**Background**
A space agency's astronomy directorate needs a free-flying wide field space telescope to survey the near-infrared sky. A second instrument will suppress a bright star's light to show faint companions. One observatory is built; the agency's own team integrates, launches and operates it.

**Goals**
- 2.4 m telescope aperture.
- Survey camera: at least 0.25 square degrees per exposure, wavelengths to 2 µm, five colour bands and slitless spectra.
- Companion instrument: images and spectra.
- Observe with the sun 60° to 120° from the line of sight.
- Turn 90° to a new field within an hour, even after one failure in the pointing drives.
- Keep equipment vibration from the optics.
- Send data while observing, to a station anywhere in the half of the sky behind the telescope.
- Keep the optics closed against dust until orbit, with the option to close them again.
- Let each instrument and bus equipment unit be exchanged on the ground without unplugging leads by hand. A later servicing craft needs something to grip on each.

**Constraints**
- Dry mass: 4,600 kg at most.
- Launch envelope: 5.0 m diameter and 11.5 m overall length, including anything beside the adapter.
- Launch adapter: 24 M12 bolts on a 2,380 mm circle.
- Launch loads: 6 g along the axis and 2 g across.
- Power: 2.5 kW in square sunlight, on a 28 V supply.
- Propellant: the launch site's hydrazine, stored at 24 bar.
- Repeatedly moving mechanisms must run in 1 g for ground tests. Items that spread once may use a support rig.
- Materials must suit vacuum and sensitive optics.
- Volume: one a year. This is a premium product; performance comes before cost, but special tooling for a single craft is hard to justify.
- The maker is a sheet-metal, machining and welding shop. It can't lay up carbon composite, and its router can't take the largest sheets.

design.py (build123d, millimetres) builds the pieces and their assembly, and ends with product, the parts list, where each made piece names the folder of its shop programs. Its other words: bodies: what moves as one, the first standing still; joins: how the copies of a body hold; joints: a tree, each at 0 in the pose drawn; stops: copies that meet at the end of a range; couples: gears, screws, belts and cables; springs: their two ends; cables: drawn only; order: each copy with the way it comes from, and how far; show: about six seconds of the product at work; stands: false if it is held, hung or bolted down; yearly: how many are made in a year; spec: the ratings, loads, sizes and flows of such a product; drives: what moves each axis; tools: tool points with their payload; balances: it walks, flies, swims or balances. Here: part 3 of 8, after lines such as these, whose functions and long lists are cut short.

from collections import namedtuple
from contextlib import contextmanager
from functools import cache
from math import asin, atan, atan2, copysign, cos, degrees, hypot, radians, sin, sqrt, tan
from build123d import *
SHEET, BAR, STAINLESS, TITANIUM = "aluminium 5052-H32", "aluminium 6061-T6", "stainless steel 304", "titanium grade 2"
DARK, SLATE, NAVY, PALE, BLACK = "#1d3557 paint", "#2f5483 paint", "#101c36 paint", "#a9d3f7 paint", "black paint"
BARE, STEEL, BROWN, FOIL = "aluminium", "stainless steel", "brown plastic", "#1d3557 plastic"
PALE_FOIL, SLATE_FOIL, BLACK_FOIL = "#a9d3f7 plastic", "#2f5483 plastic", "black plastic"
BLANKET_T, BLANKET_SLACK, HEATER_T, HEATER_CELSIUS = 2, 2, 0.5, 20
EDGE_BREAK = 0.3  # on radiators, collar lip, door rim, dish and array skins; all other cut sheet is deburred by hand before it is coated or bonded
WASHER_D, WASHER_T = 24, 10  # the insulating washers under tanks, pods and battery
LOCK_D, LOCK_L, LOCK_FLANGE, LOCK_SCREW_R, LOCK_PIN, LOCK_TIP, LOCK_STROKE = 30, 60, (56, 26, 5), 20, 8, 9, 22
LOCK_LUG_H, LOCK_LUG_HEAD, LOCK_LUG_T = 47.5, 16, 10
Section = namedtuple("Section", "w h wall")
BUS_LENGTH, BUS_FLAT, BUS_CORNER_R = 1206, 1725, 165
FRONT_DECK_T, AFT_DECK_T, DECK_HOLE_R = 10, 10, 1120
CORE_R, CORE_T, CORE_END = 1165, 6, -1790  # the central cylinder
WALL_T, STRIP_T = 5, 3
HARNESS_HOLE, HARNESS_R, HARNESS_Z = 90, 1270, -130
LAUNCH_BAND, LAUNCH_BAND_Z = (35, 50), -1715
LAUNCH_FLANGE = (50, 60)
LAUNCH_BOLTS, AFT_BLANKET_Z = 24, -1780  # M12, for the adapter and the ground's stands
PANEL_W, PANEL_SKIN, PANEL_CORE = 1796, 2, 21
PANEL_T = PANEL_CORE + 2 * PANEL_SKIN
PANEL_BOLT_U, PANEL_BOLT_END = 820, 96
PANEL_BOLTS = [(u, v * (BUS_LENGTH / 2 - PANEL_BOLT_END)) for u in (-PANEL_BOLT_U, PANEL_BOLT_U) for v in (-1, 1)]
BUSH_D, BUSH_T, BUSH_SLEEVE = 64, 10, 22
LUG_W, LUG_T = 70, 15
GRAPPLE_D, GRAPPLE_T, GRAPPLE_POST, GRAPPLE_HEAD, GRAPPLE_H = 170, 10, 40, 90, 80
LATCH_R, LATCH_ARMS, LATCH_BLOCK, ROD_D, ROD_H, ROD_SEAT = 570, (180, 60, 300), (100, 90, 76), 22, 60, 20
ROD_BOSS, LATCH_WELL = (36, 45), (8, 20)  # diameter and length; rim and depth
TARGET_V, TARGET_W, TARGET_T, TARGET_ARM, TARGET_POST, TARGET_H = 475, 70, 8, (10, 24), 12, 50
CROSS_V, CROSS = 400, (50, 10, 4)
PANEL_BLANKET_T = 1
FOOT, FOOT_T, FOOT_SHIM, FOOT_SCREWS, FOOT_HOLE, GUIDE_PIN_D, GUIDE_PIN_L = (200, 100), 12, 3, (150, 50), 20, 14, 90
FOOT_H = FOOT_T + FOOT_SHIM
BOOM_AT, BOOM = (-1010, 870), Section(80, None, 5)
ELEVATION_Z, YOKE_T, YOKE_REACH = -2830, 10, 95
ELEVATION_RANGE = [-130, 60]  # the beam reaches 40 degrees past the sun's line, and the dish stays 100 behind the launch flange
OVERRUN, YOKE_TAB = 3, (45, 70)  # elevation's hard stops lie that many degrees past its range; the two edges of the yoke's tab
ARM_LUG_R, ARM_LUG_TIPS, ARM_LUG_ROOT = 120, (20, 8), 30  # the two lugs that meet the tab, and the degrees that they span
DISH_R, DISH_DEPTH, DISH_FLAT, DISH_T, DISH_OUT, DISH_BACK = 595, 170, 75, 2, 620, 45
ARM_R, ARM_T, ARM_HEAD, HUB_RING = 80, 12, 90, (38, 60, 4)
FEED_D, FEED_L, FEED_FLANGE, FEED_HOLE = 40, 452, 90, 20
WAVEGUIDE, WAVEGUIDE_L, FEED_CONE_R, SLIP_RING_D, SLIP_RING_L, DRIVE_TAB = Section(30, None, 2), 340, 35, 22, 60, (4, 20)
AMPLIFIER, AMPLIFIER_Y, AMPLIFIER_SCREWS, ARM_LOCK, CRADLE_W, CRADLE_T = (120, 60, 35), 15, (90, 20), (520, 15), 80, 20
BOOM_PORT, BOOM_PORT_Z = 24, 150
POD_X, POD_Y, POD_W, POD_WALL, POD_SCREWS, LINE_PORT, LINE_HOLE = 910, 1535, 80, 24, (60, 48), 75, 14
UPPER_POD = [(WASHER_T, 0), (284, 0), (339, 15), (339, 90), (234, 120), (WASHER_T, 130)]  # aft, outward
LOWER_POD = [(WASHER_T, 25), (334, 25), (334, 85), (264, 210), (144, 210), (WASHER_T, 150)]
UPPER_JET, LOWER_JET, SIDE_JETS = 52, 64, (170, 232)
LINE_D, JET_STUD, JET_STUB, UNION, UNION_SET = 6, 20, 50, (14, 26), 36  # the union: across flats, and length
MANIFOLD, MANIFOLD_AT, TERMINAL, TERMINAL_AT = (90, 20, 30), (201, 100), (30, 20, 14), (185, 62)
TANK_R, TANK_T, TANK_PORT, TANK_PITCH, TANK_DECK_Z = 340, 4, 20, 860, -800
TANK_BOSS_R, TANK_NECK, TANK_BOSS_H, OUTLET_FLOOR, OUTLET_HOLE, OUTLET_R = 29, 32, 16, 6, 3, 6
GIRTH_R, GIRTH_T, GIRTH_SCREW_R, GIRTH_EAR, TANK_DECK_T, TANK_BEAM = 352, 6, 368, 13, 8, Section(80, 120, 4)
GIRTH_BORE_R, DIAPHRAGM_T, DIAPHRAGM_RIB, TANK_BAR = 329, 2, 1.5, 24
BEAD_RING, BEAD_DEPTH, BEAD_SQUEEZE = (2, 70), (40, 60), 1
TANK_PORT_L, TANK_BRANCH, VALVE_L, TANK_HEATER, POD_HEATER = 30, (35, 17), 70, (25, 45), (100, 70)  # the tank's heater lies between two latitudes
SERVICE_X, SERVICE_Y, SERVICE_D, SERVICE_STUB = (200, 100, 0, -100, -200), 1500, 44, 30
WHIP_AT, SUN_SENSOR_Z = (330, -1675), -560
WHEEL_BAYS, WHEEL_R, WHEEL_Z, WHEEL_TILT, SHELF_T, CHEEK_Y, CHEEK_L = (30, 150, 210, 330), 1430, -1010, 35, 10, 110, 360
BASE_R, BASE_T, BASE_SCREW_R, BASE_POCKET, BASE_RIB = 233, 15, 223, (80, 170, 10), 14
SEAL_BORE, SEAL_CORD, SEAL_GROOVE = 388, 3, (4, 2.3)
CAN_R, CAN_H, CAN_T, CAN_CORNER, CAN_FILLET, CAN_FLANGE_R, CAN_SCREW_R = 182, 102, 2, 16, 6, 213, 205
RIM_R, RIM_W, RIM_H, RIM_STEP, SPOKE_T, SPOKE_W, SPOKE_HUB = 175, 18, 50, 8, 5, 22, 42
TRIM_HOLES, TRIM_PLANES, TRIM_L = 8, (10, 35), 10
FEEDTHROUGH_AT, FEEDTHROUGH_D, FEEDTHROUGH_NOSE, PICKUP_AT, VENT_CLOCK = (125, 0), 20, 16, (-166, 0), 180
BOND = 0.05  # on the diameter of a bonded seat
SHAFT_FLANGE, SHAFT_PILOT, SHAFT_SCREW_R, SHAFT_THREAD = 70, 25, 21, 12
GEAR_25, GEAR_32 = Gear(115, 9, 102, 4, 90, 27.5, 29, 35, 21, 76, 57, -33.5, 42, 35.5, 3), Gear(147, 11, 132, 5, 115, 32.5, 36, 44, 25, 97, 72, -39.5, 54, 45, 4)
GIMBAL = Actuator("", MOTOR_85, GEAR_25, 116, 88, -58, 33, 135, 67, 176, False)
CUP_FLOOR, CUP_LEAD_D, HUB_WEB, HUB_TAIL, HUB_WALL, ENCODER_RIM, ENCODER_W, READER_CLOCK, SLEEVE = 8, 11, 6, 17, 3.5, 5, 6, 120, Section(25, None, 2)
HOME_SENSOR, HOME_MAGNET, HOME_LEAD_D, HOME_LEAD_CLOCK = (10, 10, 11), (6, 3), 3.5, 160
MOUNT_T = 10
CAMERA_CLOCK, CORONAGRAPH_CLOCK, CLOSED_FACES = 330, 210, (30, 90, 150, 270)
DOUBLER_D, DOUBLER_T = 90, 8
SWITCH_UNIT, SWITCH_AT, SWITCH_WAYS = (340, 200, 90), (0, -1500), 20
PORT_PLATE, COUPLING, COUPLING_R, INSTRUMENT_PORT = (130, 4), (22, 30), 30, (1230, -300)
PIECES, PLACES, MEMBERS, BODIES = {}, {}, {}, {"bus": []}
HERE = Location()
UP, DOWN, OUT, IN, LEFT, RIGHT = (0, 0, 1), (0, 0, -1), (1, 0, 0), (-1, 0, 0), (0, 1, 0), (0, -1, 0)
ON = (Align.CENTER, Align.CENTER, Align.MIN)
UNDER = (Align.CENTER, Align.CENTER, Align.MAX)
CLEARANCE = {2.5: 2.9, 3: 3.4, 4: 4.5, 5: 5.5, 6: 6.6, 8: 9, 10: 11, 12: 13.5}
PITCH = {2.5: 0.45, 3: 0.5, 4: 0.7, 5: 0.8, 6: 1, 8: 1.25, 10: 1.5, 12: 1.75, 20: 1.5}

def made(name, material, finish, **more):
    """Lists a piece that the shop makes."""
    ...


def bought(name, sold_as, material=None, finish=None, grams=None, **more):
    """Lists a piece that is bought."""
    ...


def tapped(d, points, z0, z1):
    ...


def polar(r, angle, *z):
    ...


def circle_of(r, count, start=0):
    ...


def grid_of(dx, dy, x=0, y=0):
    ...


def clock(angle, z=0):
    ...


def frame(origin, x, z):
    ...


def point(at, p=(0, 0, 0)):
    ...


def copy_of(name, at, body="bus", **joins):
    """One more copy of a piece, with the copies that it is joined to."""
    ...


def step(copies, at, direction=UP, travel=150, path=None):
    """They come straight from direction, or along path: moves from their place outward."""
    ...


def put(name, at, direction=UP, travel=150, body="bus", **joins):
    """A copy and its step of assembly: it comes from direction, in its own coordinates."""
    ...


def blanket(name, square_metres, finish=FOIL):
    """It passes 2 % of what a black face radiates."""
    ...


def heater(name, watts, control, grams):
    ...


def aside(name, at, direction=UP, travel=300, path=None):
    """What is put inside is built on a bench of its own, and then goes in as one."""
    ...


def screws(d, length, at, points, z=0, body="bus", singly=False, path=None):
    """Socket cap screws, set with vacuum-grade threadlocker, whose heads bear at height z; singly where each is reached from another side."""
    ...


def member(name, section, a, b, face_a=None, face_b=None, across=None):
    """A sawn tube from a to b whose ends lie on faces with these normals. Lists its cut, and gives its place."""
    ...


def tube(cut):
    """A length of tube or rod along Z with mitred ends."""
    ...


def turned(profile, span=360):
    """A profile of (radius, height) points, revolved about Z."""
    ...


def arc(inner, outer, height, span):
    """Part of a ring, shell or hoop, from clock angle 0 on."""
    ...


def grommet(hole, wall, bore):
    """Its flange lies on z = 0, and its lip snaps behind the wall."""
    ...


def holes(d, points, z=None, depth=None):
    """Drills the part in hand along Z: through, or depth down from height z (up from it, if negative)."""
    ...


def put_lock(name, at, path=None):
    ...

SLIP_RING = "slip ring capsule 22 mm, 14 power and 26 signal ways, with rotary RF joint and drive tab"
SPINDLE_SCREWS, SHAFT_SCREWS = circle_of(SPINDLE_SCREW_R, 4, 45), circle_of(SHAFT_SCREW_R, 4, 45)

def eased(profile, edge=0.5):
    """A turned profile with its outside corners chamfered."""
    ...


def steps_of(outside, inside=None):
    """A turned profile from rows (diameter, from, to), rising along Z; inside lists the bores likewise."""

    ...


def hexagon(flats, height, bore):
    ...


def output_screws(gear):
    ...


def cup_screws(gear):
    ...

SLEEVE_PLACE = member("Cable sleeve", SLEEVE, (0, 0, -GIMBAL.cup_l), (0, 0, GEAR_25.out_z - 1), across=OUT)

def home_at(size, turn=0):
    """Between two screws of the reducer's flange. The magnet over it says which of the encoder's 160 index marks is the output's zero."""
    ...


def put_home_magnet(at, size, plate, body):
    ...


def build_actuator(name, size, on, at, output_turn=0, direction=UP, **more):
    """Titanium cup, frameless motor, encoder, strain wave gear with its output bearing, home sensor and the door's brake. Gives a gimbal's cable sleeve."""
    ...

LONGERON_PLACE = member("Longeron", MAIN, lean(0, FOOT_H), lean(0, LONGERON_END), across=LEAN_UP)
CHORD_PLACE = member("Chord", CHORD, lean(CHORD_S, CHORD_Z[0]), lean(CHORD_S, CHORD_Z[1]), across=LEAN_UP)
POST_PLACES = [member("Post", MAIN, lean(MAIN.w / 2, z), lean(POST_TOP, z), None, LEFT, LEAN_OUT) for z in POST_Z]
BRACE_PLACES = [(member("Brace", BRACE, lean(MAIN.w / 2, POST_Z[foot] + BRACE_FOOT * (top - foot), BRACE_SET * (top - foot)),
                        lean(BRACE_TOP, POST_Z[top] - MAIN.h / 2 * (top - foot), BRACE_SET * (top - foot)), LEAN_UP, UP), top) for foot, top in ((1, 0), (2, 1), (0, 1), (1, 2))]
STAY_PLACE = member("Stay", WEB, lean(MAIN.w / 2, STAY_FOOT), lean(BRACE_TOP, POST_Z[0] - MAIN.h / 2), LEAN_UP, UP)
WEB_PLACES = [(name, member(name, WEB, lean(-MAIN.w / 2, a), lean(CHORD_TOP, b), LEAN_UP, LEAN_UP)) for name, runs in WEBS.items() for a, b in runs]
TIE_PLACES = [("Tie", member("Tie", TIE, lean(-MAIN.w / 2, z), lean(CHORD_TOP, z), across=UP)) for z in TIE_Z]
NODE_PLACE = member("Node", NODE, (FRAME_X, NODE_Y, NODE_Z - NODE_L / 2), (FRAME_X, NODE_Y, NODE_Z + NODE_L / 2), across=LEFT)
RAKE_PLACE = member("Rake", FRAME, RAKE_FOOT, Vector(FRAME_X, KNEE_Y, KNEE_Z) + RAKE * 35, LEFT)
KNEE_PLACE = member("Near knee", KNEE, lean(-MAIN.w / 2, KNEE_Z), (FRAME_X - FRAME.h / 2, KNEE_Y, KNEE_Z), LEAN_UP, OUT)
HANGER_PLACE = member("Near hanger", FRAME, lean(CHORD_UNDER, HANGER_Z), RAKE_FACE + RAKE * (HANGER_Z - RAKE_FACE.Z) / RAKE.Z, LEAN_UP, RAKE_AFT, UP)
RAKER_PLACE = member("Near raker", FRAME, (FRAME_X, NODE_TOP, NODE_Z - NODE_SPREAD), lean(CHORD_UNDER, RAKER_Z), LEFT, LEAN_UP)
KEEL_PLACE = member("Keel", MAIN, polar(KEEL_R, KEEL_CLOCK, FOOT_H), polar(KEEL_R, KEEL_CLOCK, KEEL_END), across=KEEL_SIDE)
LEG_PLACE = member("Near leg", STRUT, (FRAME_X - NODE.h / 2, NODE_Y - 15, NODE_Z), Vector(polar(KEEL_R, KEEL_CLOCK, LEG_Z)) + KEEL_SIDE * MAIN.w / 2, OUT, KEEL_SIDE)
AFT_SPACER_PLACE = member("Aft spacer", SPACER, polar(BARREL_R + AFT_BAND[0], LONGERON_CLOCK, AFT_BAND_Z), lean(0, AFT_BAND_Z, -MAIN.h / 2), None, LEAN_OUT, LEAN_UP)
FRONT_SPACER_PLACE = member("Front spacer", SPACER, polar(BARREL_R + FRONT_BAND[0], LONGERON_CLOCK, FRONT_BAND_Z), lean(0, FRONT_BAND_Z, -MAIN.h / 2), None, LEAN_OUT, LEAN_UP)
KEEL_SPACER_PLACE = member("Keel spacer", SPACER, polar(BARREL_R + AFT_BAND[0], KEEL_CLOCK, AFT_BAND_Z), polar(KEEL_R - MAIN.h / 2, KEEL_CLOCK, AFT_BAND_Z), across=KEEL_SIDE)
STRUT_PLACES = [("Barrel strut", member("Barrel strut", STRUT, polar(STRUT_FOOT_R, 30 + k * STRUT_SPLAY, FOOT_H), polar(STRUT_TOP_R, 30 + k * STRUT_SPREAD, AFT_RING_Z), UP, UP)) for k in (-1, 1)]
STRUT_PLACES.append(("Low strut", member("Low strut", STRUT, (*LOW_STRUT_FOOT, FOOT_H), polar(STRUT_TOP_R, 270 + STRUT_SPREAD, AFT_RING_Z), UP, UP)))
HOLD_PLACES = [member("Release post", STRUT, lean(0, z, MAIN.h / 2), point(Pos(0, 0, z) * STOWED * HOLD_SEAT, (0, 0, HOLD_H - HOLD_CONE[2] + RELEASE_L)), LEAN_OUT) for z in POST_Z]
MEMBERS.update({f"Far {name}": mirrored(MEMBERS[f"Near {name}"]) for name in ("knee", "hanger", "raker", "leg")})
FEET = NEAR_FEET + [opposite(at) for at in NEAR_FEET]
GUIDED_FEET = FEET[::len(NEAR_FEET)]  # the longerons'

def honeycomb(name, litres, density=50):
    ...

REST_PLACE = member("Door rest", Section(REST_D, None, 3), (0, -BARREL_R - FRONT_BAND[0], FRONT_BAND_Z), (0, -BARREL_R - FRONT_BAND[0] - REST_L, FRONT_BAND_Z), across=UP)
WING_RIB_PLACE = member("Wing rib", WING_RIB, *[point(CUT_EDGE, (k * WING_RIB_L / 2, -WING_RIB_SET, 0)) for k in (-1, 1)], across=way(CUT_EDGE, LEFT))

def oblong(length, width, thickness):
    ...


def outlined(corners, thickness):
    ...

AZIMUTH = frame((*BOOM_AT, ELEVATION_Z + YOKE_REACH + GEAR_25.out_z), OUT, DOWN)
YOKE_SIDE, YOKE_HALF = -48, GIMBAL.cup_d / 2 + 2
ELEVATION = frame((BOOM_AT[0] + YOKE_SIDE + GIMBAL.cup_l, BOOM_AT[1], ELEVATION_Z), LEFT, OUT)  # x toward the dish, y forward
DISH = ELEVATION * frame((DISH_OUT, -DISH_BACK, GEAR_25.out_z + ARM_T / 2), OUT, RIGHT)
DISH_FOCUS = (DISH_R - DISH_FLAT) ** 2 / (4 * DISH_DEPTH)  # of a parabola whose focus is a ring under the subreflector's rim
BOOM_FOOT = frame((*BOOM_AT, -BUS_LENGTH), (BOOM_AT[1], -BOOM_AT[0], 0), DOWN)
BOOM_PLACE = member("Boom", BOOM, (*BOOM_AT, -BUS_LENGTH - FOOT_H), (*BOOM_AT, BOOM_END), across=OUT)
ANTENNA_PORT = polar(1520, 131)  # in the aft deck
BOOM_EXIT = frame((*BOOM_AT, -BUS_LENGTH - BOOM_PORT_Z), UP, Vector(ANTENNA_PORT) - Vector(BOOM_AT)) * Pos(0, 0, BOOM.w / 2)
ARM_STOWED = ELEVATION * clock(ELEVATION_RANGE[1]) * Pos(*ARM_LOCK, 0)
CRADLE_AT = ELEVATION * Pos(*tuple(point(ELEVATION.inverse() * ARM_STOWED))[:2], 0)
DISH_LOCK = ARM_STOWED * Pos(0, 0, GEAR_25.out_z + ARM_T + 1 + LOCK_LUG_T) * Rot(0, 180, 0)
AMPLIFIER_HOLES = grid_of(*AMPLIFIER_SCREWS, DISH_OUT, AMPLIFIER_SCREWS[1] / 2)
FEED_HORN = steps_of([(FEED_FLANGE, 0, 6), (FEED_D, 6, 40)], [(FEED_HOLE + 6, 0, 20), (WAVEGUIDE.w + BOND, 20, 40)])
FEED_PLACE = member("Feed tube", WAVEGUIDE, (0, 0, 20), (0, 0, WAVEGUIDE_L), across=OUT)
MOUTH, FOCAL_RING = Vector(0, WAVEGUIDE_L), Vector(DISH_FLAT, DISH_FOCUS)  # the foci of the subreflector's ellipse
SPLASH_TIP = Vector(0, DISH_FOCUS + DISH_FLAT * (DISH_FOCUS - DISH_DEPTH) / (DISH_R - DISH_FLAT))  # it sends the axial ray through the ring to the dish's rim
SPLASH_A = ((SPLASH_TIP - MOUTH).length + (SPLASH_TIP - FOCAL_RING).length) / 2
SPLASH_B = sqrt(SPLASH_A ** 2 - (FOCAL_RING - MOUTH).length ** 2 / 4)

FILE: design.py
@made("Boom", BAR, SLATE)
def make_boom():
    with BuildPart() as part:
        add(tube(MEMBERS["Boom"]))
        with Locations(BOOM_PLACE.inverse() * BOOM_EXIT):
            Cylinder(BOOM_PORT / 2, BOOM.w / 2, mode=Mode.SUBTRACT)  # the antenna's leads leave here, and get their plugs on the bench
    return part.part


@made("Cradle arm", BAR, SLATE)
def make_cradle_arm():
    """From the boom to the stowed dish arm, which lies between it and the lock's lug. The pin through all three bears 750 N at 6 g"""
    root = -point(ELEVATION.inverse() * CRADLE_AT).X - BOOM.w / 4
    seat = [point(clock(ELEVATION_RANGE[1]), (k * (LOCK_FLANGE[0] / 2 + 6), LOCK_LUG_H + y, 0)) for k, y in ((1, -6), (1, CRADLE_T + 6), (-1, CRADLE_T + 6))]
    with BuildPart() as part:
        with BuildSketch():
            Circle(LOCK_LUG_HEAD + 2)
            Polygon((0, -LOCK_LUG_HEAD - 2), polar(LOCK_LUG_HEAD + 2, 60), seat[0], seat[1], (root, CRADLE_W), (root, -CRADLE_W / 2), align=None)
        extrude(amount=CRADLE_T)
        holes(LOCK_PIN + 0.2, [(0, 0)])
    return part.part


@made("Cradle block", BAR, SLATE)
def make_cradle_block():
    return oblong(LOCK_FLANGE[0], GEAR_25.out_z + ARM_T + 1 + LOCK_LUG_T + 6 - CRADLE_T, CRADLE_T)


@bought("Feed amplifier", "Ka-band solid-state power amplifier, 20 W out for 1 mW in, with waveguide outlet, 28 V 100 W", "aluminium", SLATE, 700, threads=tapped(4, AMPLIFIER_HOLES, 0, -10))
def make_feed_amplifier():
    """It sits behind the feed, so that the long coaxial line carries only its drive. Arm and dish are its radiator"""
    with BuildPart() as part:
        with Locations((DISH_OUT, AMPLIFIER_Y, 0)):
            Box(*AMPLIFIER, align=UNDER)
        with Locations((DISH_OUT, AMPLIFIER_Y - AMPLIFIER[1] / 2, 0)):
            Box(18, 30, ARM_T + 14, align=ON)  # outlet and sockets, in the arm's slot
        holes(4, AMPLIFIER_HOLES, 0, 10)
    return part.part


@made("Feed tube", BAR, SLATE)
def make_feed_tube():
    return tube(MEMBERS["Feed tube"])


@made("Boom flange", BAR, SLATE)
def make_boom_flange():
    with BuildPart() as part:
        Cylinder(GIMBAL.cup_d / 2 + 2, MOUNT_T, align=ON)
        holes(CLEARANCE[5], cup_screws(GEAR_25))
        holes(SLEEVE.w, [(0, 0)])
        holes(CUP_LEAD_D, [(-GIMBAL.lead_r, 0)])
    return part.part


@made("Yoke base", BAR, DARK)
def make_yoke_base():
    """Its tab reaches across the dish's arm, and stops it either way"""
    (near, far), hub, heel = YOKE_TAB, -YOKE_SIDE, YOKE_SIDE - MOUNT_T
    tip = YOKE_SIDE + GIMBAL.cup_l + GEAR_25.out_z + ARM_T
    with BuildPart() as part:
        with BuildSketch() as outline:
            Circle(hub)
            Polygon((heel, YOKE_HALF), (heel, -YOKE_HALF), (YOKE_SIDE, -YOKE_HALF), (0, -hub), (hub, 0), (hub, near), (tip, near), (tip, far), (hub, far), align=None)
            fillet(outline.vertices().sort_by_distance((hub, near, 0))[0], YOKE_T / 2)
        extrude(amount=YOKE_T)
        holes(CLEARANCE[4], output_screws(GEAR_25))
        holes(SLIP_RING_D, [(0, 0)])
        Box(DRIVE_TAB[1] + 1, DRIVE_TAB[0] + 0.2, YOKE_T, align=(Align.MIN, Align.CENTER, Align.MIN), mode=Mode.SUBTRACT)
        holes(HOME_MAGNET[0] + 0.1, [home_at(GIMBAL)])
    return part.part


@made("Yoke cheek", BAR, DARK)
def make_yoke_cheek():
    with BuildPart() as part:
        with BuildSketch():
            Circle(YOKE_HALF)
            Rectangle(2 * YOKE_HALF, YOKE_REACH - YOKE_T, align=(Align.CENTER, Align.MIN))
        extrude(amount=MOUNT_T)
        holes(CLEARANCE[5], cup_screws(GEAR_25))
        holes(SLEEVE.w, [(0, 0)])
        holes(CUP_LEAD_D, [(-GIMBAL.lead_r, 0)])
    return part.part


@made("Dish arm", BAR, SLATE)
def make_dish_arm():
    back, front = MOUNT_T - DISH_BACK, 75
    flanks = (degrees(atan2(YOKE_REACH, -YOKE_TAB[0])) - ELEVATION_RANGE[1] - OVERRUN, degrees(atan2(YOKE_REACH - YOKE_T, -YOKE_TAB[1])) - ELEVATION_RANGE[0] + OVERRUN)
    with BuildPart() as part:
        with BuildSketch() as outline:
            Circle(ARM_R)
            Polygon((0, back), (DISH_OUT + ARM_HEAD, back), (DISH_OUT + ARM_HEAD, 15), (DISH_OUT, front - 20), (0, front), align=None)
            for flank, tip, k in zip(flanks, ARM_LUG_TIPS, (-1, 1)):  # the stops' lugs, with radial flanks
                Polygon((0, 0), polar(ARM_LUG_R, flank), polar(ARM_LUG_R, flank + k * tip), polar(ARM_R, flank + k * ARM_LUG_ROOT), align=None)
                fillet(outline.vertices().sort_by_distance(polar(ARM_R, flank, 0))[0], ARM_T / 2)
            with Locations((DISH_OUT / 2, 15)):
                SlotOverall(DISH_OUT / 2, 40, mode=Mode.SUBTRACT)
            with Locations((DISH_OUT, back)):
                SlotOverall(90, 24, rotation=90, mode=Mode.SUBTRACT)  # for the amplifier's outlet
        extrude(amount=ARM_T)
        holes(CLEARANCE[4], output_screws(GEAR_25))
        holes(GEAR_25.bore + 1, [(0, 0)])
        holes(CLEARANCE[4], AMPLIFIER_HOLES)
        holes(LOCK_PIN + 0.2, [ARM_LOCK])
        holes(HOME_MAGNET[0] + 0.1, [home_at(GIMBAL)])
    return part.part


@made("Hub ring", BAR, DARK)
def make_hub_ring():
    return arc(*HUB_RING, 360)


@made("Dish hub", BAR, SLATE)
def make_dish_hub():
    with BuildPart() as part:
        Cylinder(DISH_FLAT, MOUNT_T, align=ON)
        holes(FEED_HOLE, [(0, 0)])
    return part.part


@made("Dish", SHEET, "#4f7fb8 paint")
def make_dish():
    """The parabola is followed by three arcs, to 0.05. Both edges of the rim are rounded on the spinning lathe, after the trim."""
    runs = [(DISH_R - DISH_FLAT) * k / 6 for k in range(7)]
    face = [Vector(DISH_FLAT + run, DISH_T + run ** 2 / (4 * DISH_FOCUS)) for run in runs]
    back = [p + Vector(run, -2 * DISH_FOCUS).normalized() * DISH_T for p, run in zip(face, runs)]
    with BuildPart() as part:
        with BuildSketch(Plane.XZ) as section:
            with BuildLine():
                Polyline((DISH_FLAT, DISH_T), (FEED_HOLE / 2, DISH_T), (FEED_HOLE / 2, 0), (DISH_FLAT, 0))
                for side in (face, back):
                    for k in (0, 2, 4):
                        ThreePointArc(*side[k:k + 3])
                Line(back[-1], face[-1])
            make_face()
            fillet(section.vertices().sort_by(Axis.X)[-2:], EDGE_BREAK)
        revolve(axis=Axis.Z)
    return part.part


@made("Feed base", BAR, BARE)
def make_feed_base():
    return turned(FEED_HORN)


def splash_ellipse(mode):
    with Locations((MOUTH + FOCAL_RING) / 2):
        Ellipse(SPLASH_A, SPLASH_B, rotation=degrees(atan2(DISH_FOCUS - WAVEGUIDE_L, DISH_FLAT)), mode=mode)


@bought("Feed cone", "Ka-band feed support of rigid radome foam, 70 kg/m3, shaped to order", "polymethacrylimide", "white plastic", 15)
def make_feed_cone():
    """The wave passes it as it does air. It carries the subreflector."""
    plug = (WAVEGUIDE.w - BOND) / 2 - WAVEGUIDE.wall
    with BuildPart() as part:
        with BuildSketch(Plane.XZ):
            Polygon((0, WAVEGUIDE_L - 20), (plug, WAVEGUIDE_L - 20), (plug, WAVEGUIDE_L), (WAVEGUIDE.w / 2, WAVEGUIDE_L), (FEED_CONE_R, FEED_L), (0, FEED_L), align=None)
            splash_ellipse(Mode.INTERSECT)
        revolve(axis=Axis.Z)
    return part.part


@made("Subreflector", BAR, SLATE)
def make_subreflector():
    with BuildPart() as part:
        with BuildSketch(Plane.XZ):
            with Locations((0, FEED_L)):
                Rectangle(DISH_FLAT, FEED_L - SPLASH_TIP.Y + 1, align=(Align.MIN, Align.MAX))
            splash_ellipse(Mode.SUBTRACT)
        revolve(axis=Axis.Z)
    return part.part


@bought("Slip ring case", SLIP_RING, "aluminium", "black plastic", 60)
def make_slip_ring_case():
    return turned(steps_of([(SLIP_RING_D - BOND, -SLIP_RING_L, 0)], [(0, -SLIP_RING_L, -20), (10.2, -20, 0)]))


@bought("Slip ring rotor", SLIP_RING, "brass", "gold", 20)
def make_slip_ring_rotor():
    """It floats in the yoke, whose slot drives its tab through a bed of soft silicone."""
    with BuildPart() as part:
        add(turned(steps_of([(10, -19.7, 2), (SLIP_RING_D - 2, 2, 8)])))
        with Locations((0, 0, 3)):
            Box(DRIVE_TAB[1], DRIVE_TAB[0], 4, align=(Align.MIN, Align.CENTER, Align.MIN))
    return part.part


@bought("Boom bush", "cable bush of PEEK for a 24 hole, bore 21, 12 long", "PEEK", BROWN, 2)
def make_boom_bush():
    return turned(steps_of([(BOOM_PORT - 0.2, -10, 0), (BOOM_PORT + 6, 0, 2)], [(BOOM_PORT - 3, -10, 2)]))


def build_antenna():
    put("Foot shim", BOOM_FOOT)
    with aside("Antenna", BOOM_FOOT):
        boom = put("Boom", BOOM_PLACE)
        put("Foot", BOOM_FOOT * Pos(0, 0, FOOT_SHIM), DOWN, weld=boom)
        put("Boom flange", AZIMUTH * Pos(0, 0, -GIMBAL.cup_l - MOUNT_T), weld=boom)
        cradle = put("Cradle arm", CRADLE_AT, weld=boom)
        block = put("Cradle block", ARM_STOWED * frame((LOCK_FLANGE[0] / 2, LOCK_LUG_H, CRADLE_T), IN, LEFT), LEFT, weld=cradle)
        put("Lock lug", DISH_LOCK, DOWN, weld=block)
        put_lock("dish lock", DISH_LOCK)
        put("Boom bush", BOOM_EXIT, UP, 20, glue=boom)
        sleeve = build_actuator("azimuth", GIMBAL, "bus", AZIMUTH)
        capsule = AZIMUTH * Pos(0, 0, GEAR_25.out_z - 1)
        rings = [copy_of("Slip ring case", capsule, glue=sleeve), copy_of("Slip ring rotor", capsule, "azimuth")]
        step(rings, capsule, UP, 80)
        with aside("Yoke", AZIMUTH):
            base = put("Yoke base", AZIMUTH * Pos(0, 0, GEAR_25.out_z), body="azimuth", glue=rings[1])
            put("Yoke cheek", ELEVATION * Pos(0, 0, -GIMBAL.cup_l - MOUNT_T), RIGHT, body="azimuth", weld=base)
            put_home_magnet(AZIMUTH, GIMBAL, base, "azimuth")
        screws(4, 14, AZIMUTH, output_screws(GEAR_25), GEAR_25.out_z + YOKE_T, "azimuth")
        build_actuator("elevation", GIMBAL, "azimuth", ELEVATION, range=ELEVATION_RANGE)
        with aside("Reflector", ELEVATION):
            arm = put("Dish arm", ELEVATION * Pos(0, 0, GEAR_25.out_z), body="elevation")
            hub = put("Dish hub", DISH * Pos(0, 0, -MOUNT_T), body="elevation", weld=arm)
            put_home_magnet(ELEVATION, GIMBAL, arm, "elevation")
            put("Feed amplifier", ELEVATION * Pos(0, 0, GEAR_25.out_z), DOWN, 100, "elevation")
            screws(4, 20, ELEVATION, AMPLIFIER_HOLES, GEAR_25.out_z + ARM_T, "elevation")
            put("Hub ring", ELEVATION * Pos(0, 0, GEAR_25.out_z + ARM_T), UP, 30, "elevation", glue=arm)
            dish = put("Dish", DISH, body="elevation", glue=hub)
            feed = DISH * Pos(0, 0, DISH_T)
            base = put("Feed base", feed, body="elevation", glue=dish)
            pipe = put("Feed tube", feed * FEED_PLACE, body="elevation", glue=base)
            put("Subreflector", feed, body="elevation", glue=put("Feed cone", feed, body="elevation", glue=pipe))
        screws(4, 16, ELEVATION, output_screws(GEAR_25), GEAR_25.out_z + ARM_T, "elevation")
    screws(6, 25, BOOM_FOOT, grid_of(*FOOT_SCREWS), FOOT_H, path=[(0, 0, 30), (0, -900, 0)])


# ---------------------------------------------------------------- bus
AFT_DECK_TOP = AFT_DECK_T - BUS_LENGTH
CORNER_CENTRE = (BUS_FLAT - BUS_CORNER_R) / cos(radians(30))
WALL_H = -FRONT_DECK_T - AFT_DECK_TOP
TANKS = grid_of(TANK_PITCH, TANK_PITCH)
GIRTH_SCREWS = circle_of(GIRTH_SCREW_R, 6, 15)
DECK_PORTS = {"array": Pos(*polar(HARNESS_R + 70, 80, 0)), "trackers": Pos(*polar(HARNESS_R + 70, 270, 0)), "antenna": Pos(*ANTENNA_PORT, -BUS_LENGTH) * Rot(180, 0, 0),
              **{name: clock(angle) * Pos(*INSTRUMENT_PORT, 0) for name, angle in (("camera", CAMERA_CLOCK), ("coronagraph", CORONAGRAPH_CLOCK))}}
FRONT_PORTS = [tuple(at.position)[:2] for name, at in DECK_PORTS.items() if name != "antenna"]
SERVICE_VALVES, SWITCH_SCREWS = [(x, SERVICE_Y) for x in SERVICE_X], grid_of(SWITCH_UNIT[0] + 30, SWITCH_UNIT[1] - 40)
PODS = [("Upper pod" if up > 0 else "Lower pod", frame((x - up * POD_W / 2, up * POD_Y, -BUS_LENGTH), DOWN, (up, 0, 0))) for up in (1, -1) for x in (POD_X, -POD_X)]
POD_FIXINGS, POD_INLET = grid_of(*POD_SCREWS, LINE_PORT, POD_W / 2), [(LINE_PORT, POD_W / 2)]


def on_deck(at, points):
    return [tuple(point(at, (*p, 0)))[:2] for p in points]


def pod_points(at, offsets):
    return [tuple(point(at, (0, *p)))[:2] for p in offsets]


def bay(angle):
    """A bay panel's frame: x round the bus, y forward, z outward."""
    return frame(polar(BUS_FLAT, angle, -BUS_LENGTH / 2), polar(1, angle + 90, 0), polar(1, angle, 0))


def bus_outline():
    with BuildSketch() as outline:
        RegularPolygon(BUS_FLAT, 6, major_radius=False)
        fillet(outline.vertices(), BUS_CORNER_R)
    return outline.sketch


def deck(thickness, hole_r, keep, bores):
    with BuildPart() as part:
        extrude(bus_outline(), thickness)
        holes(2 * hole_r, [(0, 0)])
        for d, points in bores:
            holes(d, points)
        split(bisect_by=Plane(HERE.position, z_dir=LEFT), keep=keep)
    return part.part


FRONT_BORES = [(6, [p for at in FEET for p in on_deck(at, grid_of(*FOOT_SCREWS))]), (HARNESS_HOLE, FRONT_PORTS),
               (12, [WHIP_AT]), (GUIDE_PIN_D, [p for at in GUIDED_FEET for p in on_deck(at, [(0, 0)])])]
AFT_BORES = [(6, on_deck(BOOM_FOOT, grid_of(*FOOT_SCREWS)) + on_deck(Pos(*SWITCH_AT, 0), SWITCH_SCREWS)), (HARNESS_HOLE, [ANTENNA_PORT]), (JET_STUD, SERVICE_VALVES),
             (CLEARANCE[8], [p for _, at in PODS for p in pod_points(at, POD_FIXINGS)]),
             (LINE_HOLE, [p for _, at in PODS for p in pod_points(at, POD_INLET)])]


@made("Upper front deck", BAR, DARK)
def make_upper_front_deck():
    return deck(FRONT_DECK_T, DECK_HOLE_R, Keep.TOP, FRONT_BORES)


@made("Lower front deck", BAR, DARK)
def make_lower_front_deck():
    return deck(FRONT_DECK_T, DECK_HOLE_R, Keep.BOTTOM, FRONT_BORES)


@made("Upper aft deck", BAR, PALE)
def make_upper_aft_deck():
    return deck(AFT_DECK_T, CORE_R, Keep.TOP, AFT_BORES)


@made("Lower aft deck", BAR, PALE)
def make_lower_aft_deck():
    return deck(AFT_DECK_T, CORE_R, Keep.BOTTOM, AFT_BORES)


CORE_PORT, PORT_SPREAD = (75, AFT_DECK_TOP + 100, 24), 13  # clock angle, station and size of the middle one of three holes for lines and leads


@made("Cylinder shell", SHEET, "#7fb0e0 paint")
def make_cylinder_shell():
    angle, height, size = CORE_PORT
    with BuildPart() as part:
        add(arc(CORE_R - CORE_T, CORE_R, -FRONT_DECK_T - CORE_END, 120))
        with Locations(*[clock(angle + k * PORT_SPREAD) * frame((CORE_R, 0, height - CORE_END), UP, OUT) for k in (-1, 0, 1)]):
            Cylinder(size / 2, 4 * CORE_T, mode=Mode.SUBTRACT)
    return part.part


@bought("Line grommet", "silicone grommet for a 24 hole in a 6 wall, bore 19", "silicone", "black rubber", 3)
def make_line_grommet():
    return grommet(CORE_PORT[2], CORE_T, 19)


@made("Launch band", BAR, PALE)
def make_launch_band():
    return arc(CORE_R, CORE_R + LAUNCH_BAND[0], LAUNCH_BAND[1], 180)


@made("Launch flange", BAR, PALE)
def make_launch_flange():
    with BuildPart() as part:
        add(arc(CORE_R, CORE_R + LAUNCH_FLANGE[0], LAUNCH_FLANGE[1], 180))
        holes(12, circle_of(CORE_R + LAUNCH_FLANGE[0] / 2, LAUNCH_BOLTS, 180 / LAUNCH_BOLTS)[:LAUNCH_BOLTS // 2], 0, -30)
    return part.part


@blanket("Tank blanket", 4.5)
def make_tank_blanket():
    """Closes the central cylinder behind the tanks."""
    r = CORE_R - CORE_T
    return turned([(0, 0), (r, 0), (r, 40), (r - BLANKET_T, 40), (r - BLANKET_T, BLANKET_T), (0, BLANKET_T)])


# The bus is blanketed but for its corner strips and launch ring. These and the struts shed the 600 W of its units at about 255 K; tanks, pods and battery are insulated from it, and heated
@blanket("Front deck blanket", 10)
def make_front_deck_blanket():
    with BuildPart() as part:
        extrude(bus_outline(), BLANKET_T)
        with Locations(*FEET):
            Box(FOOT[0] + 4, FOOT[1] + 4, 4 * BLANKET_T, mode=Mode.SUBTRACT)
        holes(DOUBLER_D + 4, [(low.X, low.Y) for _, low, _, _ in isolator_ends()] + [WHIP_AT])
        holes(PORT_PLATE[0] + 4, FRONT_PORTS)
    return part.part


@blanket("Aft deck blanket", 9.2, "#7fb0e0 plastic")
def make_aft_deck_blanket():
    """Its sleeve covers the central cylinder, back to the launch band."""
    with BuildPart() as part:
        extrude(bus_outline(), BLANKET_T)
        Cylinder(CORE_R + BLANKET_T, -BUS_LENGTH - BLANKET_T - LAUNCH_BAND_Z - LAUNCH_BAND[1], align=UNDER)
        holes(2 * CORE_R, [(0, 0)])
        with Locations(Pos(0, 0, BUS_LENGTH) * BOOM_FOOT):
            Box(FOOT[0] + 4, FOOT[1] + 4, 4 * BLANKET_T, mode=Mode.SUBTRACT)
        for name, at in PODS:
            (_, low), *_, (_, high) = POD_OUTLINES[name]
            with Locations(Pos(0, 0, BUS_LENGTH) * at * Pos(0, (low + high) / 2, POD_W / 2)):
                Box(4 * BLANKET_T, high - low + 3 * BLANKET_T, POD_W + 3 * BLANKET_T, mode=Mode.SUBTRACT)
        holes(PORT_PLATE[0] + 4, [ANTENNA_PORT])
        holes(SERVICE_D + 4, SERVICE_VALVES)
    return part.part


@blanket("Bay blanket", 2.1, PALE_FOIL)
def make_bay_blanket():
    """Taut on the panel, turned round its edges, and cut close round its fittings."""
    with BuildPart() as part:
        with BuildSketch():
            Rectangle(PANEL_W, BUS_LENGTH)
            Circle(GRAPPLE_D / 2 + 0.5, mode=Mode.SUBTRACT)
            with Locations(*PANEL_BOLTS):
                Circle(BUSH_D / 2 + 0.5, mode=Mode.SUBTRACT)
            with PolarLocations(LATCH_R, len(LATCH_ARMS), LATCH_ARMS[0]):
                RectangleRounded(LATCH_BLOCK[0] + 1, LATCH_BLOCK[1] + 1, 6, mode=Mode.SUBTRACT)
            with GridLocations(1, 2 * TARGET_V, 1, 2):
                RectangleRounded(TARGET_W + 1, TARGET_W + 1, 6, mode=Mode.SUBTRACT)
            with GridLocations(1, 2 * CROSS_V, 1, 2):
                for angle in (45, 135):
                    Rectangle(CROSS[0] + 1, CROSS[1] + 1, rotation=angle, mode=Mode.SUBTRACT)
        extrude(amount=PANEL_BLANKET_T)
        with BuildSketch(Plane.XY.offset(PANEL_BLANKET_T)):
            Rectangle(PANEL_W + 2 * PANEL_BLANKET_T, BUS_LENGTH + 2 * PANEL_BLANKET_T)
            Rectangle(PANEL_W, BUS_LENGTH, mode=Mode.SUBTRACT)
        extrude(amount=-PANEL_T)
    return part.part


@made("Bay wall", SHEET, BARE)
def make_bay_wall():
    width = CORNER_CENTRE + BUS_CORNER_R - 0.1 - CORE_R
    with BuildPart() as part:
        Box(width, WALL_H, WALL_T, align=Align.MIN)
        holes(HARNESS_HOLE, [(HARNESS_R - CORE_R, z - AFT_DECK_TOP) for z in (HARNESS_Z, CORE_PORT[1])])
        holes(width / 3, [(width / 2, k * WALL_H / 3) for k in (1, 2)])
    return part.part


@made("Corner strip", SHEET, PALE)
def make_corner_strip():
    return arc(BUS_CORNER_R, BUS_CORNER_R + STRIP_T, BUS_LENGTH, 60)


@made("Panel lug", BAR, BARE)
def make_panel_lug():
    with BuildPart() as part:
        with BuildSketch():
            Circle(LUG_W / 2)
            Rectangle(LUG_W, PANEL_BOLT_END - FRONT_DECK_T, align=(Align.CENTER, Align.MIN))
        extrude(amount=LUG_T)
        holes(10, [(0, 0)])
    return part.part


def bay_sheet(thickness):
    with BuildPart() as part:
        Box(PANEL_W, BUS_LENGTH, thickness, align=ON)
        holes(BUSH_SLEEVE, PANEL_BOLTS)
    return part.part


@made("Bay skin", SHEET, PALE)
def make_bay_skin():
    return bay_sheet(PANEL_SKIN)


@honeycomb("Bay core", 45)
def make_bay_core():
    return bay_sheet(PANEL_CORE)


PANEL_BUSH = steps_of([(BUSH_SLEEVE - 0.2, -PANEL_T, 0), (BUSH_D, 0, BUSH_T)], [(CLEARANCE[10], -PANEL_T, BUSH_T)])
GRAPPLE_BASE = eased([(0, 0), (GRAPPLE_D / 2, 0), (GRAPPLE_D / 2, GRAPPLE_T), (GRAPPLE_POST, GRAPPLE_T + 6), (GRAPPLE_POST / 2, GRAPPLE_T + 20), (GRAPPLE_POST / 2, ROD_H - 20), (0, ROD_H - 20)])
GRAPPLE_HEAD_PROFILE = steps_of([(GRAPPLE_HEAD, ROD_H - 30, GRAPPLE_H), (30, GRAPPLE_H, GRAPPLE_H + 20)], [(GRAPPLE_POST + BOND, ROD_H - 30, ROD_H - 20), (0, ROD_H - 20, GRAPPLE_H + 20)])
ROD_START, ROD_END = GRAPPLE_HEAD / 2 - ROD_SEAT, LATCH_R - LATCH_BLOCK[0] / 4 + ROD_SEAT
ROD_PLACE = member("Latch rod", Section(ROD_D, None, 2), (ROD_START, 0, ROD_H), (ROD_END, 0, ROD_H), across=UP)
ROD_HOLE = ROD_D + 0.5
ROD_BOSS_PROFILE = steps_of([(ROD_BOSS[0], ROD_SEAT, ROD_SEAT + ROD_BOSS[1])], [(ROD_D + 0.2, ROD_SEAT, ROD_SEAT + ROD_BOSS[1])])


@made("Panel bush", BAR, SLATE)
def make_panel_bush():
    return turned(PANEL_BUSH)


@made("Grapple base", BAR, SLATE)
def make_grapple_base():
    return turned(GRAPPLE_BASE)


@made("Grapple head", BAR, SLATE)
def make_grapple_head():
    with BuildPart() as part:
        add(turned(GRAPPLE_HEAD_PROFILE))
        with Locations(*[clock(angle) * ROD_PLACE for angle in LATCH_ARMS]):
            Cylinder(ROD_D / 2 + 0.25, GRAPPLE_HEAD, align=ON, mode=Mode.SUBTRACT)
    return part.part


@made("Latch rod", BAR, DARK)
def make_latch_rod():
    return tube(MEMBERS["Latch rod"])


@made("Rod boss", BAR, SLATE)
def make_rod_boss():
    return turned(ROD_BOSS_PROFILE)

@made("Latch block", BAR, DARK)
def make_latch_block():
    length, width, height = LATCH_BLOCK
    with BuildPart() as part:
        with BuildSketch():
            RectangleRounded(length, width, 6)
        extrude(amount=height / 2)
        with BuildSketch(Plane.XY.offset(height / 2)):
            RectangleRounded(length - 2 * LATCH_WELL[0], width - 2 * LATCH_WELL[0], 6.5)
        extrude(amount=-LATCH_WELL[1], mode=Mode.SUBTRACT)
        with BuildSketch():
            RectangleRounded(length / 2, width / 2, 6)
        extrude(amount=height)
        with Locations(frame((ROD_END - LATCH_R, 0, ROD_H), UP, IN)):
            Cylinder(ROD_HOLE / 2, length, align=ON, mode=Mode.SUBTRACT)
    return part.part


@made("Docking target", BAR, SLATE)
def make_docking_target():
    with BuildPart() as part:
        with BuildSketch():
            RectangleRounded(TARGET_W, TARGET_W, 6)
        extrude(amount=TARGET_T)
        with BuildSketch() as cross:
            for angle in (45, 135):
                SlotOverall(TARGET_W, TARGET_ARM[0], rotation=angle)
            fillet(cross.vertices().sort_by_distance((0, 0, 0))[:4], 6.5)
        extrude(amount=TARGET_ARM[1])
        Cylinder(TARGET_POST / 2, TARGET_H, align=ON)
    return part.part


@made("Target cross", SHEET, SLATE)
def make_target_cross():
    with BuildPart() as part:
        with BuildSketch():
            for angle in (45, 135):
                Rectangle(*CROSS[:2], rotation=angle)
        extrude(amount=CROSS[2])
    return part.part


def pod(outline, jets):
    with BuildPart() as part:
        with BuildSketch() as shape:
            Polygon(*outline, align=None)
        extrude(amount=POD_W)
        with BuildSketch(Plane.XY.offset(POD_W / 4)) as pocket:
            offset(shape.sketch_local, -POD_WALL, kind=Kind.INTERSECTION)
            fillet(pocket.vertices(), 9.5)
        extrude(amount=POD_W, mode=Mode.SUBTRACT)
        for at, d, depth in pod_bores(jets):
            with Locations(at):
                Cylinder(d / 2, depth, align=UNDER, mode=Mode.SUBTRACT)
    return part.part


def pod_bores(jets):
    foot = lambda p: frame((WASHER_T, *p), UP, IN)
    return [*[(at, JET_STUD, POD_WALL + 10) for at in jets], *[(foot(p), 8, POD_WALL - 3) for p in POD_FIXINGS], (foot(*POD_INLET), LINE_HOLE, POD_WALL + 4)]


POD_OUTLINES = {"Upper pod": UPPER_POD, "Lower pod": LOWER_POD}
JETS = {"Upper pod": [frame((UPPER_POD[2][0], UPPER_JET, POD_W / 2), UP, OUT)],
        "Lower pod": [frame((LOWER_POD[1][0], LOWER_JET, POD_W / 2), UP, OUT), *[frame((x, LOWER_POD[3][1], POD_W / 2), UP, LEFT) for x in SIDE_JETS]]}


@made("Upper pod", BAR, SLATE)
def make_upper_pod():
    return pod(UPPER_POD, JETS["Upper pod"])


@made("Lower pod", BAR, SLATE)
def make_lower_pod():
    return pod(LOWER_POD, JETS["Lower pod"])


def stud(d, length):
    return [{"male": True, "d": d, "pitch": PITCH[d], "from": [0, 0, 0], "to": [0, 0, -length]}]


@bought("Thruster", "hydrazine thruster 22 N with two valve seats in series, a catalyst bed heater, a 6 mm inlet tube and a flying lead, 28 V 30 W", "nickel alloy", "grey steel", 260, threads=stud(JET_STUD, POD_WALL))
def make_thruster():
    """Tube and lead pass the pod's wall inside the stud, and end in the open pocket."""
    return turned([(0, -JET_STUB), (LINE_D / 2, -JET_STUB), (LINE_D / 2, -POD_WALL), (JET_STUD / 2, -POD_WALL), (JET_STUD / 2, 0), (16, 0), (16, 26), (7, 34), (7, 38), (20, 68), (18.5, 68), (3, 36), (0, 36)])


@bought("Line union", "swaged union for 6 mm tube, hydrazine service, 200 bar", TITANIUM, "titanium", 14)
def make_line_union():
    return hexagon(*UNION, LINE_D)  # slid on and swaged from the pocket's open side, once the thruster is screwed home


@bought("Pod manifold", "tube manifold with one inlet and three outlets of 6 mm, hydrazine service, 40 bar", TITANIUM, "titanium", 150)
def make_pod_manifold():
    with BuildPart() as part:
        Box(*MANIFOLD, align=ON)  # its tubes are welded on at the bench
        chamfer(part.edges().filter_by(Axis.X).group_by(Axis.Z)[-1], 3)
    return part.part


@bought("Pod terminal", "sealed junction block with four keyed sockets, 28 V 5 A", "PEEK", BROWN, 15)
def make_pod_terminal():
    with BuildPart() as part:
        Box(*TERMINAL, align=ON)
        chamfer(part.edges().filter_by(Axis.Z), 2)
    return part.part


def pod_blanket(name):
    """Down to the deck, and over the pocket's open side. With its washers and nozzles a pod loses 16 W."""
    first, *rest, last = POD_OUTLINES[name]
    with BuildPart() as part:
        with BuildSketch(Plane.XY.offset(-BLANKET_T)):
            Polygon((BLANKET_T, first[1]), *rest, last, (BLANKET_T, last[1]), align=None)
            offset(amount=BLANKET_T, kind=Kind.INTERSECTION)
        extrude(amount=POD_W + 2 * BLANKET_T)
        with BuildSketch():
            Polygon((-1, first[1]), *rest, last, (-1, last[1]), align=None)
        extrude(amount=POD_W, mode=Mode.SUBTRACT)
        with Locations(*JETS[name]):
            Cylinder(17, 4 * BLANKET_T, mode=Mode.SUBTRACT)
    return part.part


@blanket("Upper pod blanket", 0.15, SLATE_FOIL)
def make_upper_pod_blanket():
    return pod_blanket("Upper pod")


@blanket("Lower pod blanket", 0.18, SLATE_FOIL)
def make_lower_pod_blanket():
    return pod_blanket("Lower pod")


@heater("Pod heater", 30, "thermostat", 10)
def make_pod_heater():
    with BuildPart() as part:
        Box(60, 30, HEATER_T, align=ON)
        Cylinder(8, 6, align=ON)
    return part.part


@bought("Low-gain antenna", "S-band low-gain antenna on a mast", "aluminium", SLATE, 1200, threads=stud(12, 10))
def make_low_gain_antenna():
    return turned([(0, -10), (6, -10), (6, 0), (40, 0), (40, 120), (22, 160), (22, 390), (12, 420), (0, 420)])


@bought("Sun sensor", "coarse sun sensor, four heads, with saddle", "aluminium", DARK, 600)
def make_sun_sensor():
    with BuildPart() as part:
        with Locations((BUS_CORNER_R - 8, 0, 0)):
            Box(60, 90, 140, align=(Align.MIN, Align.CENTER, Align.CENTER))
        chamfer(part.faces().sort_by(Axis.X)[-1].edges(), 15)
        Cylinder(BUS_CORNER_R + STRIP_T, 200, mode=Mode.SUBTRACT)
    return part.part


# Tanks
TANK_BEAM_PLACE = member("Tank beam", TANK_BEAM, (8 - CORE_R, 0, TANK_DECK_Z - TANK_BEAM.h / 2), (CORE_R - 8, 0, TANK_DECK_Z - TANK_BEAM.h / 2), across=LEFT)


@made("Tank beam", BAR, BARE)
def make_tank_beam():
    return tube(MEMBERS["Tank beam"])


@made("Tank deck", BAR, BARE)
def make_tank_deck():
    with BuildPart() as part:
        add(arc(0, CORE_R - CORE_T, TANK_DECK_T, 180))
        for x, y in TANKS[1::2]:
            holes(2 * TANK_R + 22, [(x, y)])
            holes(6, on_deck(Pos(x, y, 0), GIRTH_SCREWS))
        holes(200, [(0, CORE_R - 220)])
    return part.part


TANK_OUTER = TANK_R + TANK_T
BOSS_Z, BOSS_SHOULDER = [sqrt(r ** 2 - TANK_BOSS_R ** 2) for r in (TANK_R, TANK_OUTER)]
POLE_Z, GIRTH_Z = BOSS_Z + TANK_BOSS_H, TANK_DECK_Z + TANK_DECK_T + WASHER_T
TANK_BOSS = [(0, 0), (TANK_BOSS_R - 0.1, 0), (TANK_BOSS_R - 0.1, round(BOSS_SHOULDER - BOSS_Z, 1)), (TANK_NECK / 2, TANK_BOSS_H / 2), (TANK_NECK / 2, TANK_BOSS_H),
             (TANK_PORT / 2, TANK_BOSS_H), (TANK_PORT / 2, OUTLET_FLOOR), (0, OUTLET_FLOOR)]
HEATER_TAB = Rot(0, 270 + sum(TANK_HEATER) / 2, 0) * Pos(0, 0, TANK_OUTER + HEATER_T)


def half_ball(inner, outer, hole):
    with BuildPart() as part:
        with BuildSketch(Plane.XZ):
            Circle(outer)
            Circle(inner, mode=Mode.SUBTRACT)
            with Locations((hole, 0)):
                Rectangle(outer, 2 * outer, align=Align.MIN, mode=Mode.INTERSECT)
        revolve(axis=Axis.Z)
    return part.part


@made("Tank dome", TITANIUM, "titanium")
def make_tank_dome():
    return half_ball(TANK_R, TANK_OUTER, TANK_BOSS_R)  # a true sphere: at 24 bar it bears 104 MPa, and 153 at the girth, of 275


@made("Tank boss", TITANIUM, "titanium")
def make_tank_boss():
    """Butt welded in a dome's pole, it thickens toward the port. Seven small holes, which the diaphragm can't shut or creep into, are the outlet."""
    with BuildPart() as part:
        add(turned(TANK_BOSS))
        holes(OUTLET_HOLE, [(0, 0), *circle_of(OUTLET_R, 6)])
    return part.part


@made("Tank girth", TITANIUM, "titanium")
def make_tank_girth():
    """It is narrow between its ears, so that it swells with the domes."""
    with BuildPart() as part:
        with BuildSketch() as outline:
            Circle(GIRTH_R)
            with PolarLocations(GIRTH_SCREW_R - GIRTH_EAR, len(GIRTH_SCREWS), 15):
                SlotCenterToCenter(2 * GIRTH_EAR, 2 * GIRTH_EAR)
            fillet(outline.vertices().filter_by(lambda v: abs(v.Y) > 1 and hypot(v.X, v.Y) < GIRTH_R + 1), 8)
            Circle(GIRTH_BORE_R + 0.1, mode=Mode.SUBTRACT)
        extrude(amount=GIRTH_T)
        holes(CLEARANCE[6], GIRTH_SCREWS)
    return part.part


@made("Bead ring", TITANIUM, "titanium")
def make_bead_ring():
    return arc(GIRTH_BORE_R - BEAD_RING[0], GIRTH_BORE_R, BEAD_RING[1], 360)  # squeezes the diaphragm's bead against the dome, in a gap that narrows the way it is pulled


@blanket("Tank jacket", 0.75, "#c98a1e plastic")
def make_tank_jacket():
    """With its washers a tank loses 17 W."""
    with BuildPart() as part:
        add(half_ball(TANK_OUTER + HEATER_T, TANK_OUTER + HEATER_T + BLANKET_T, TANK_BOSS_R))
        with Locations(HEATER_TAB):
            Cylinder(12, 8 * BLANKET_T, mode=Mode.SUBTRACT)
    return part.part


@bought("Tank port", "weld-on tube port with a branch for the service line, 6 mm, 40 bar", TITANIUM, "titanium", 60)
def make_tank_port():
    with BuildPart() as part:
        add(turned(steps_of([(TANK_PORT - 0.2, -3, 0), (26, 0, 4), (14, 4, TANK_PORT_L)])))
        with Locations(frame((0, 0, TANK_BRANCH[1]), UP, OUT)):
            Cylinder(5.5, TANK_BRANCH[0], align=ON)
            Cylinder(2, TANK_BRANCH[0], align=ON, mode=Mode.SUBTRACT)
        holes(4, [(0, 0)])
    return part.part


@bought("Service valve", "fill and drain valve with two caps, in an insulating bulkhead sleeve M20 x 1.5 with a heater of 2 W, 6 mm, 40 bar", TITANIUM, "titanium", 150, threads=stud(JET_STUD, AFT_DECK_T))
def make_service_valve():
    """Five stand in a row on the aft deck, outside the launch ring: one for the gas, and one for each tank, before its latch valve."""
    return turned(steps_of([(LINE_D, -AFT_DECK_T - SERVICE_STUB, -AFT_DECK_T), (JET_STUD, -AFT_DECK_T, 0), (SERVICE_D, 0, 10), (22, 10, 35), (28, 35, 55)]))


@bought("Latch valve", "hydrazine latch valve 28 V with filter, pressure transducer and cross-feed tee, 40 bar", TITANIUM, "titanium", 650)
def make_latch_valve():
    with BuildPart() as part:
        add(turned(steps_of([(14, 0, 10), (36, 10, VALVE_L - 20), (14, VALVE_L - 20, VALVE_L)])))
        with Locations(frame((0, 0, 30), UP, OUT)):
            Cylinder(12, 60, align=ON)
        holes(4, [(0, 0)])
    return part.part


@heater("Tank heater", 40, "thermostat, a second thermostat for the lines on a flying lead (5 A, 10 to 17 C),", 120)
def make_tank_heater():
    with BuildPart() as part:
        with BuildSketch(Plane.XZ):
            Circle(TANK_OUTER + HEATER_T)
            Circle(TANK_OUTER, mode=Mode.SUBTRACT)
            Polygon((0, 0), *[polar(2 * TANK_OUTER, latitude) for latitude in TANK_HEATER], align=None, mode=Mode.INTERSECT)
        revolve(axis=Axis.Z)
    return part.part


@bought("Diaphragm", "tank diaphragm 680 of hydrazine-proof EPDM, with bead and drain ribs", "EPDM rubber", "black rubber", 1700)
def make_diaphragm():
    """Nitrogen behind it pushes the propellant out where there is no weight."""
    (top, low), skin = BEAD_DEPTH, TANK_R - DIAPHRAGM_RIB
    with BuildPart() as part:
        with BuildSketch(Plane.XZ):
            Circle(TANK_R)
            with Locations((GIRTH_BORE_R - BEAD_SQUEEZE, -low)):
                Rectangle(TANK_R, low - top, align=Align.MIN, mode=Mode.INTERSECT)
            with BuildSketch(mode=Mode.PRIVATE) as bowl:
                Circle(skin)
                Circle(skin - DIAPHRAGM_T, mode=Mode.SUBTRACT)
                with Locations((0, -top)):
                    Rectangle(TANK_R, TANK_R, align=(Align.MIN, Align.MAX), mode=Mode.INTERSECT)
            add(bowl.sketch)
        revolve(axis=Axis.Z)
        with BuildSketch(*[Plane.XZ.rotated((0, 0, angle)) for angle in range(15, 360, 45)]):
            Circle(TANK_R - 0.1)
            Circle(skin - DIAPHRAGM_T / 2, mode=Mode.SUBTRACT)
            Polygon((0, 0), polar(2 * TANK_R, -84), polar(2 * TANK_R, -15), align=None, mode=Mode.INTERSECT)
        extrude(amount=DIAPHRAGM_RIB, both=True)
    return part.part


# Reaction wheels
BASE_SCREWS, CAN_SCREWS = circle_of(BASE_SCREW_R, 4, 45), circle_of(CAN_SCREW_R, 8)
WHEELS = {f"wheel {number}": angle for number, angle in enumerate(WHEEL_BAYS, 1)}
SEAL_R, VENT_AT = (SEAL_BORE + SEAL_CORD) / 2, polar(FEEDTHROUGH_AT[0], VENT_CLOCK)
TRIMS = [[clock(360 * k / TRIM_HOLES) * frame((RIM_R, 0, z), UP, OUT) for k in range(TRIM_HOLES)] for z in TRIM_PLANES]
RIM = steps_of([(2 * RIM_R, 0, RIM_H)], [(2 * (RIM_R - RIM_W), 0, RIM_H - SPOKE_T), (2 * (RIM_R - RIM_W + RIM_STEP), RIM_H - SPOKE_T, RIM_H)])


def wheel_seat(angle):
    return clock(angle) * Pos(WHEEL_R, 0, WHEEL_Z) * Rot(0, WHEEL_TILT, 0)


def sectors(inner, outer, rib, count, corner, turn=0):
    """Windows between spokes."""
    with BuildSketch() as sketch:
        Circle(outer)
        Circle(inner, mode=Mode.SUBTRACT)
        with PolarLocations(outer / 2, count, turn):
            Rectangle(outer + 10, rib, mode=Mode.SUBTRACT)
        fillet(sketch.vertices().filter_by(lambda v: abs(v.Y) > 1e-6), corner)
    return sketch.sketch


@made("Wheel cheek", BAR, BARE)
def make_wheel_cheek():
    seat = wheel_seat(0)
    inner, outer = [point(seat, (k * CHEEK_L / 2, 0, -SHELF_T)) for k in (-1, 1)]
    return outlined([(inner.X, AFT_DECK_TOP), (outer.X, AFT_DECK_TOP), (outer.X, outer.Z), (inner.X, inner.Z)], SHELF_T)


@made("Wheel shelf", BAR, BARE)
def make_wheel_shelf():
    with BuildPart() as part:
        Cylinder(BASE_R + 5, SHELF_T, align=ON)
        with BuildSketch():
            SlotOverall(BASE_R + 100, 2 * CHEEK_Y - 40)
        extrude(amount=SHELF_T, mode=Mode.SUBTRACT)
        holes(6, BASE_SCREWS)
    return part.part


@made("Wheel base", BAR, BARE)
def make_wheel_base():
    inner, outer, depth = BASE_POCKET
    with BuildPart() as part:
        Cylinder(BASE_R, BASE_T, align=UNDER)
        extrude(sectors(inner, outer - 20, 3 * BASE_RIB, 6, 12), -depth, dir=UP, mode=Mode.SUBTRACT)
        with BuildSketch():
            Circle(SEAL_R + SEAL_GROOVE[0] / 2)
            Circle(SEAL_R - SEAL_GROOVE[0] / 2, mode=Mode.SUBTRACT)
        extrude(amount=-SEAL_GROOVE[1], mode=Mode.SUBTRACT)
        holes(5, SPINDLE_SCREWS, 0, 10)
        holes(4, CAN_SCREWS, 0, 11)
        holes(CLEARANCE[6], BASE_SCREWS)
        holes(FEEDTHROUGH_D, [FEEDTHROUGH_AT])
        holes(12, [VENT_AT])
    return part.part


@bought("Wheel seal", f"ORING {SEAL_BORE}x{SEAL_CORD}")
def make_wheel_seal():
    with BuildPart() as part:
        Torus(SEAL_R, SEAL_CORD / 2)
    return part.part


@made("Wheel can", SHEET, BLACK)
def make_wheel_can():
    with BuildPart() as part:
        with BuildSketch(Plane.XZ) as section:
            Polygon((0, CAN_H), (CAN_R, CAN_H), (CAN_R, 0), (CAN_FLANGE_R, 0), (CAN_FLANGE_R, CAN_T), (CAN_R + CAN_T, CAN_T), (CAN_R + CAN_T, CAN_H + CAN_T), (0, CAN_H + CAN_T), align=None)
            for corner, radius in (((CAN_R, CAN_H), CAN_CORNER), ((CAN_R + CAN_T, CAN_H + CAN_T), CAN_CORNER + CAN_T), ((CAN_R, 0), CAN_FILLET + CAN_T), ((CAN_R + CAN_T, CAN_T), CAN_FILLET)):
                fillet(section.vertices().sort_by_distance((*corner, 0))[0], radius)
        revolve(axis=Axis.Z)
        holes(CLEARANCE[4], CAN_SCREWS)
    return part.part


@made("Flywheel rim", STAINLESS, STEEL)
def make_flywheel_rim():
    with BuildPart() as part:
        add(turned(RIM))
        with Locations(*TRIMS[0], *TRIMS[1]):
            Cylinder(3, RIM_W + 1, align=UNDER, mode=Mode.SUBTRACT)
    return part.part


@bought("Trim screw", "ISO4026 M6x10")
def make_trim_screw():
    return set_screw(6, TRIM_L)


def set_screw(d, length):
    """ISO 4026."""
    with BuildPart() as part:
        Cylinder(d / 2, length, align=UNDER)
        with BuildSketch():
            RegularPolygon(d / 4, 6, major_radius=False)
        extrude(amount=-length / 3, mode=Mode.SUBTRACT)
    return part.part


@made("Flywheel spokes", STAINLESS, STEEL)
def make_flywheel_spokes():
    outer = RIM_R - RIM_W + RIM_STEP - 0.15
    with BuildPart() as part:
        Cylinder(outer, SPOKE_T, align=ON)
        extrude(sectors(SPOKE_HUB, outer - 2 * RIM_STEP, SPOKE_W, 6, 8), SPOKE_T, dir=UP, mode=Mode.SUBTRACT)
        holes(SHAFT_PILOT, [(0, 0)])  # reamed after welding, true to the rim
        holes(CLEARANCE[5], SHAFT_SCREWS)
    return part.part


@bought("Feedthrough", "bulkhead socket M20 x 1.5 with keyed bayonet coupling, 3 pins of 23 A and 8 for signals", "stainless steel", "gold", 70, threads=stud(FEEDTHROUGH_D, BASE_T))
def make_feedthrough():
    return turned(steps_of([(FEEDTHROUGH_D - 2, -BASE_T - FEEDTHROUGH_NOSE, -BASE_T), (FEEDTHROUGH_D, -BASE_T, 0), (FEEDTHROUGH_D + 8, 0, 5), (12, 5, 14)]))
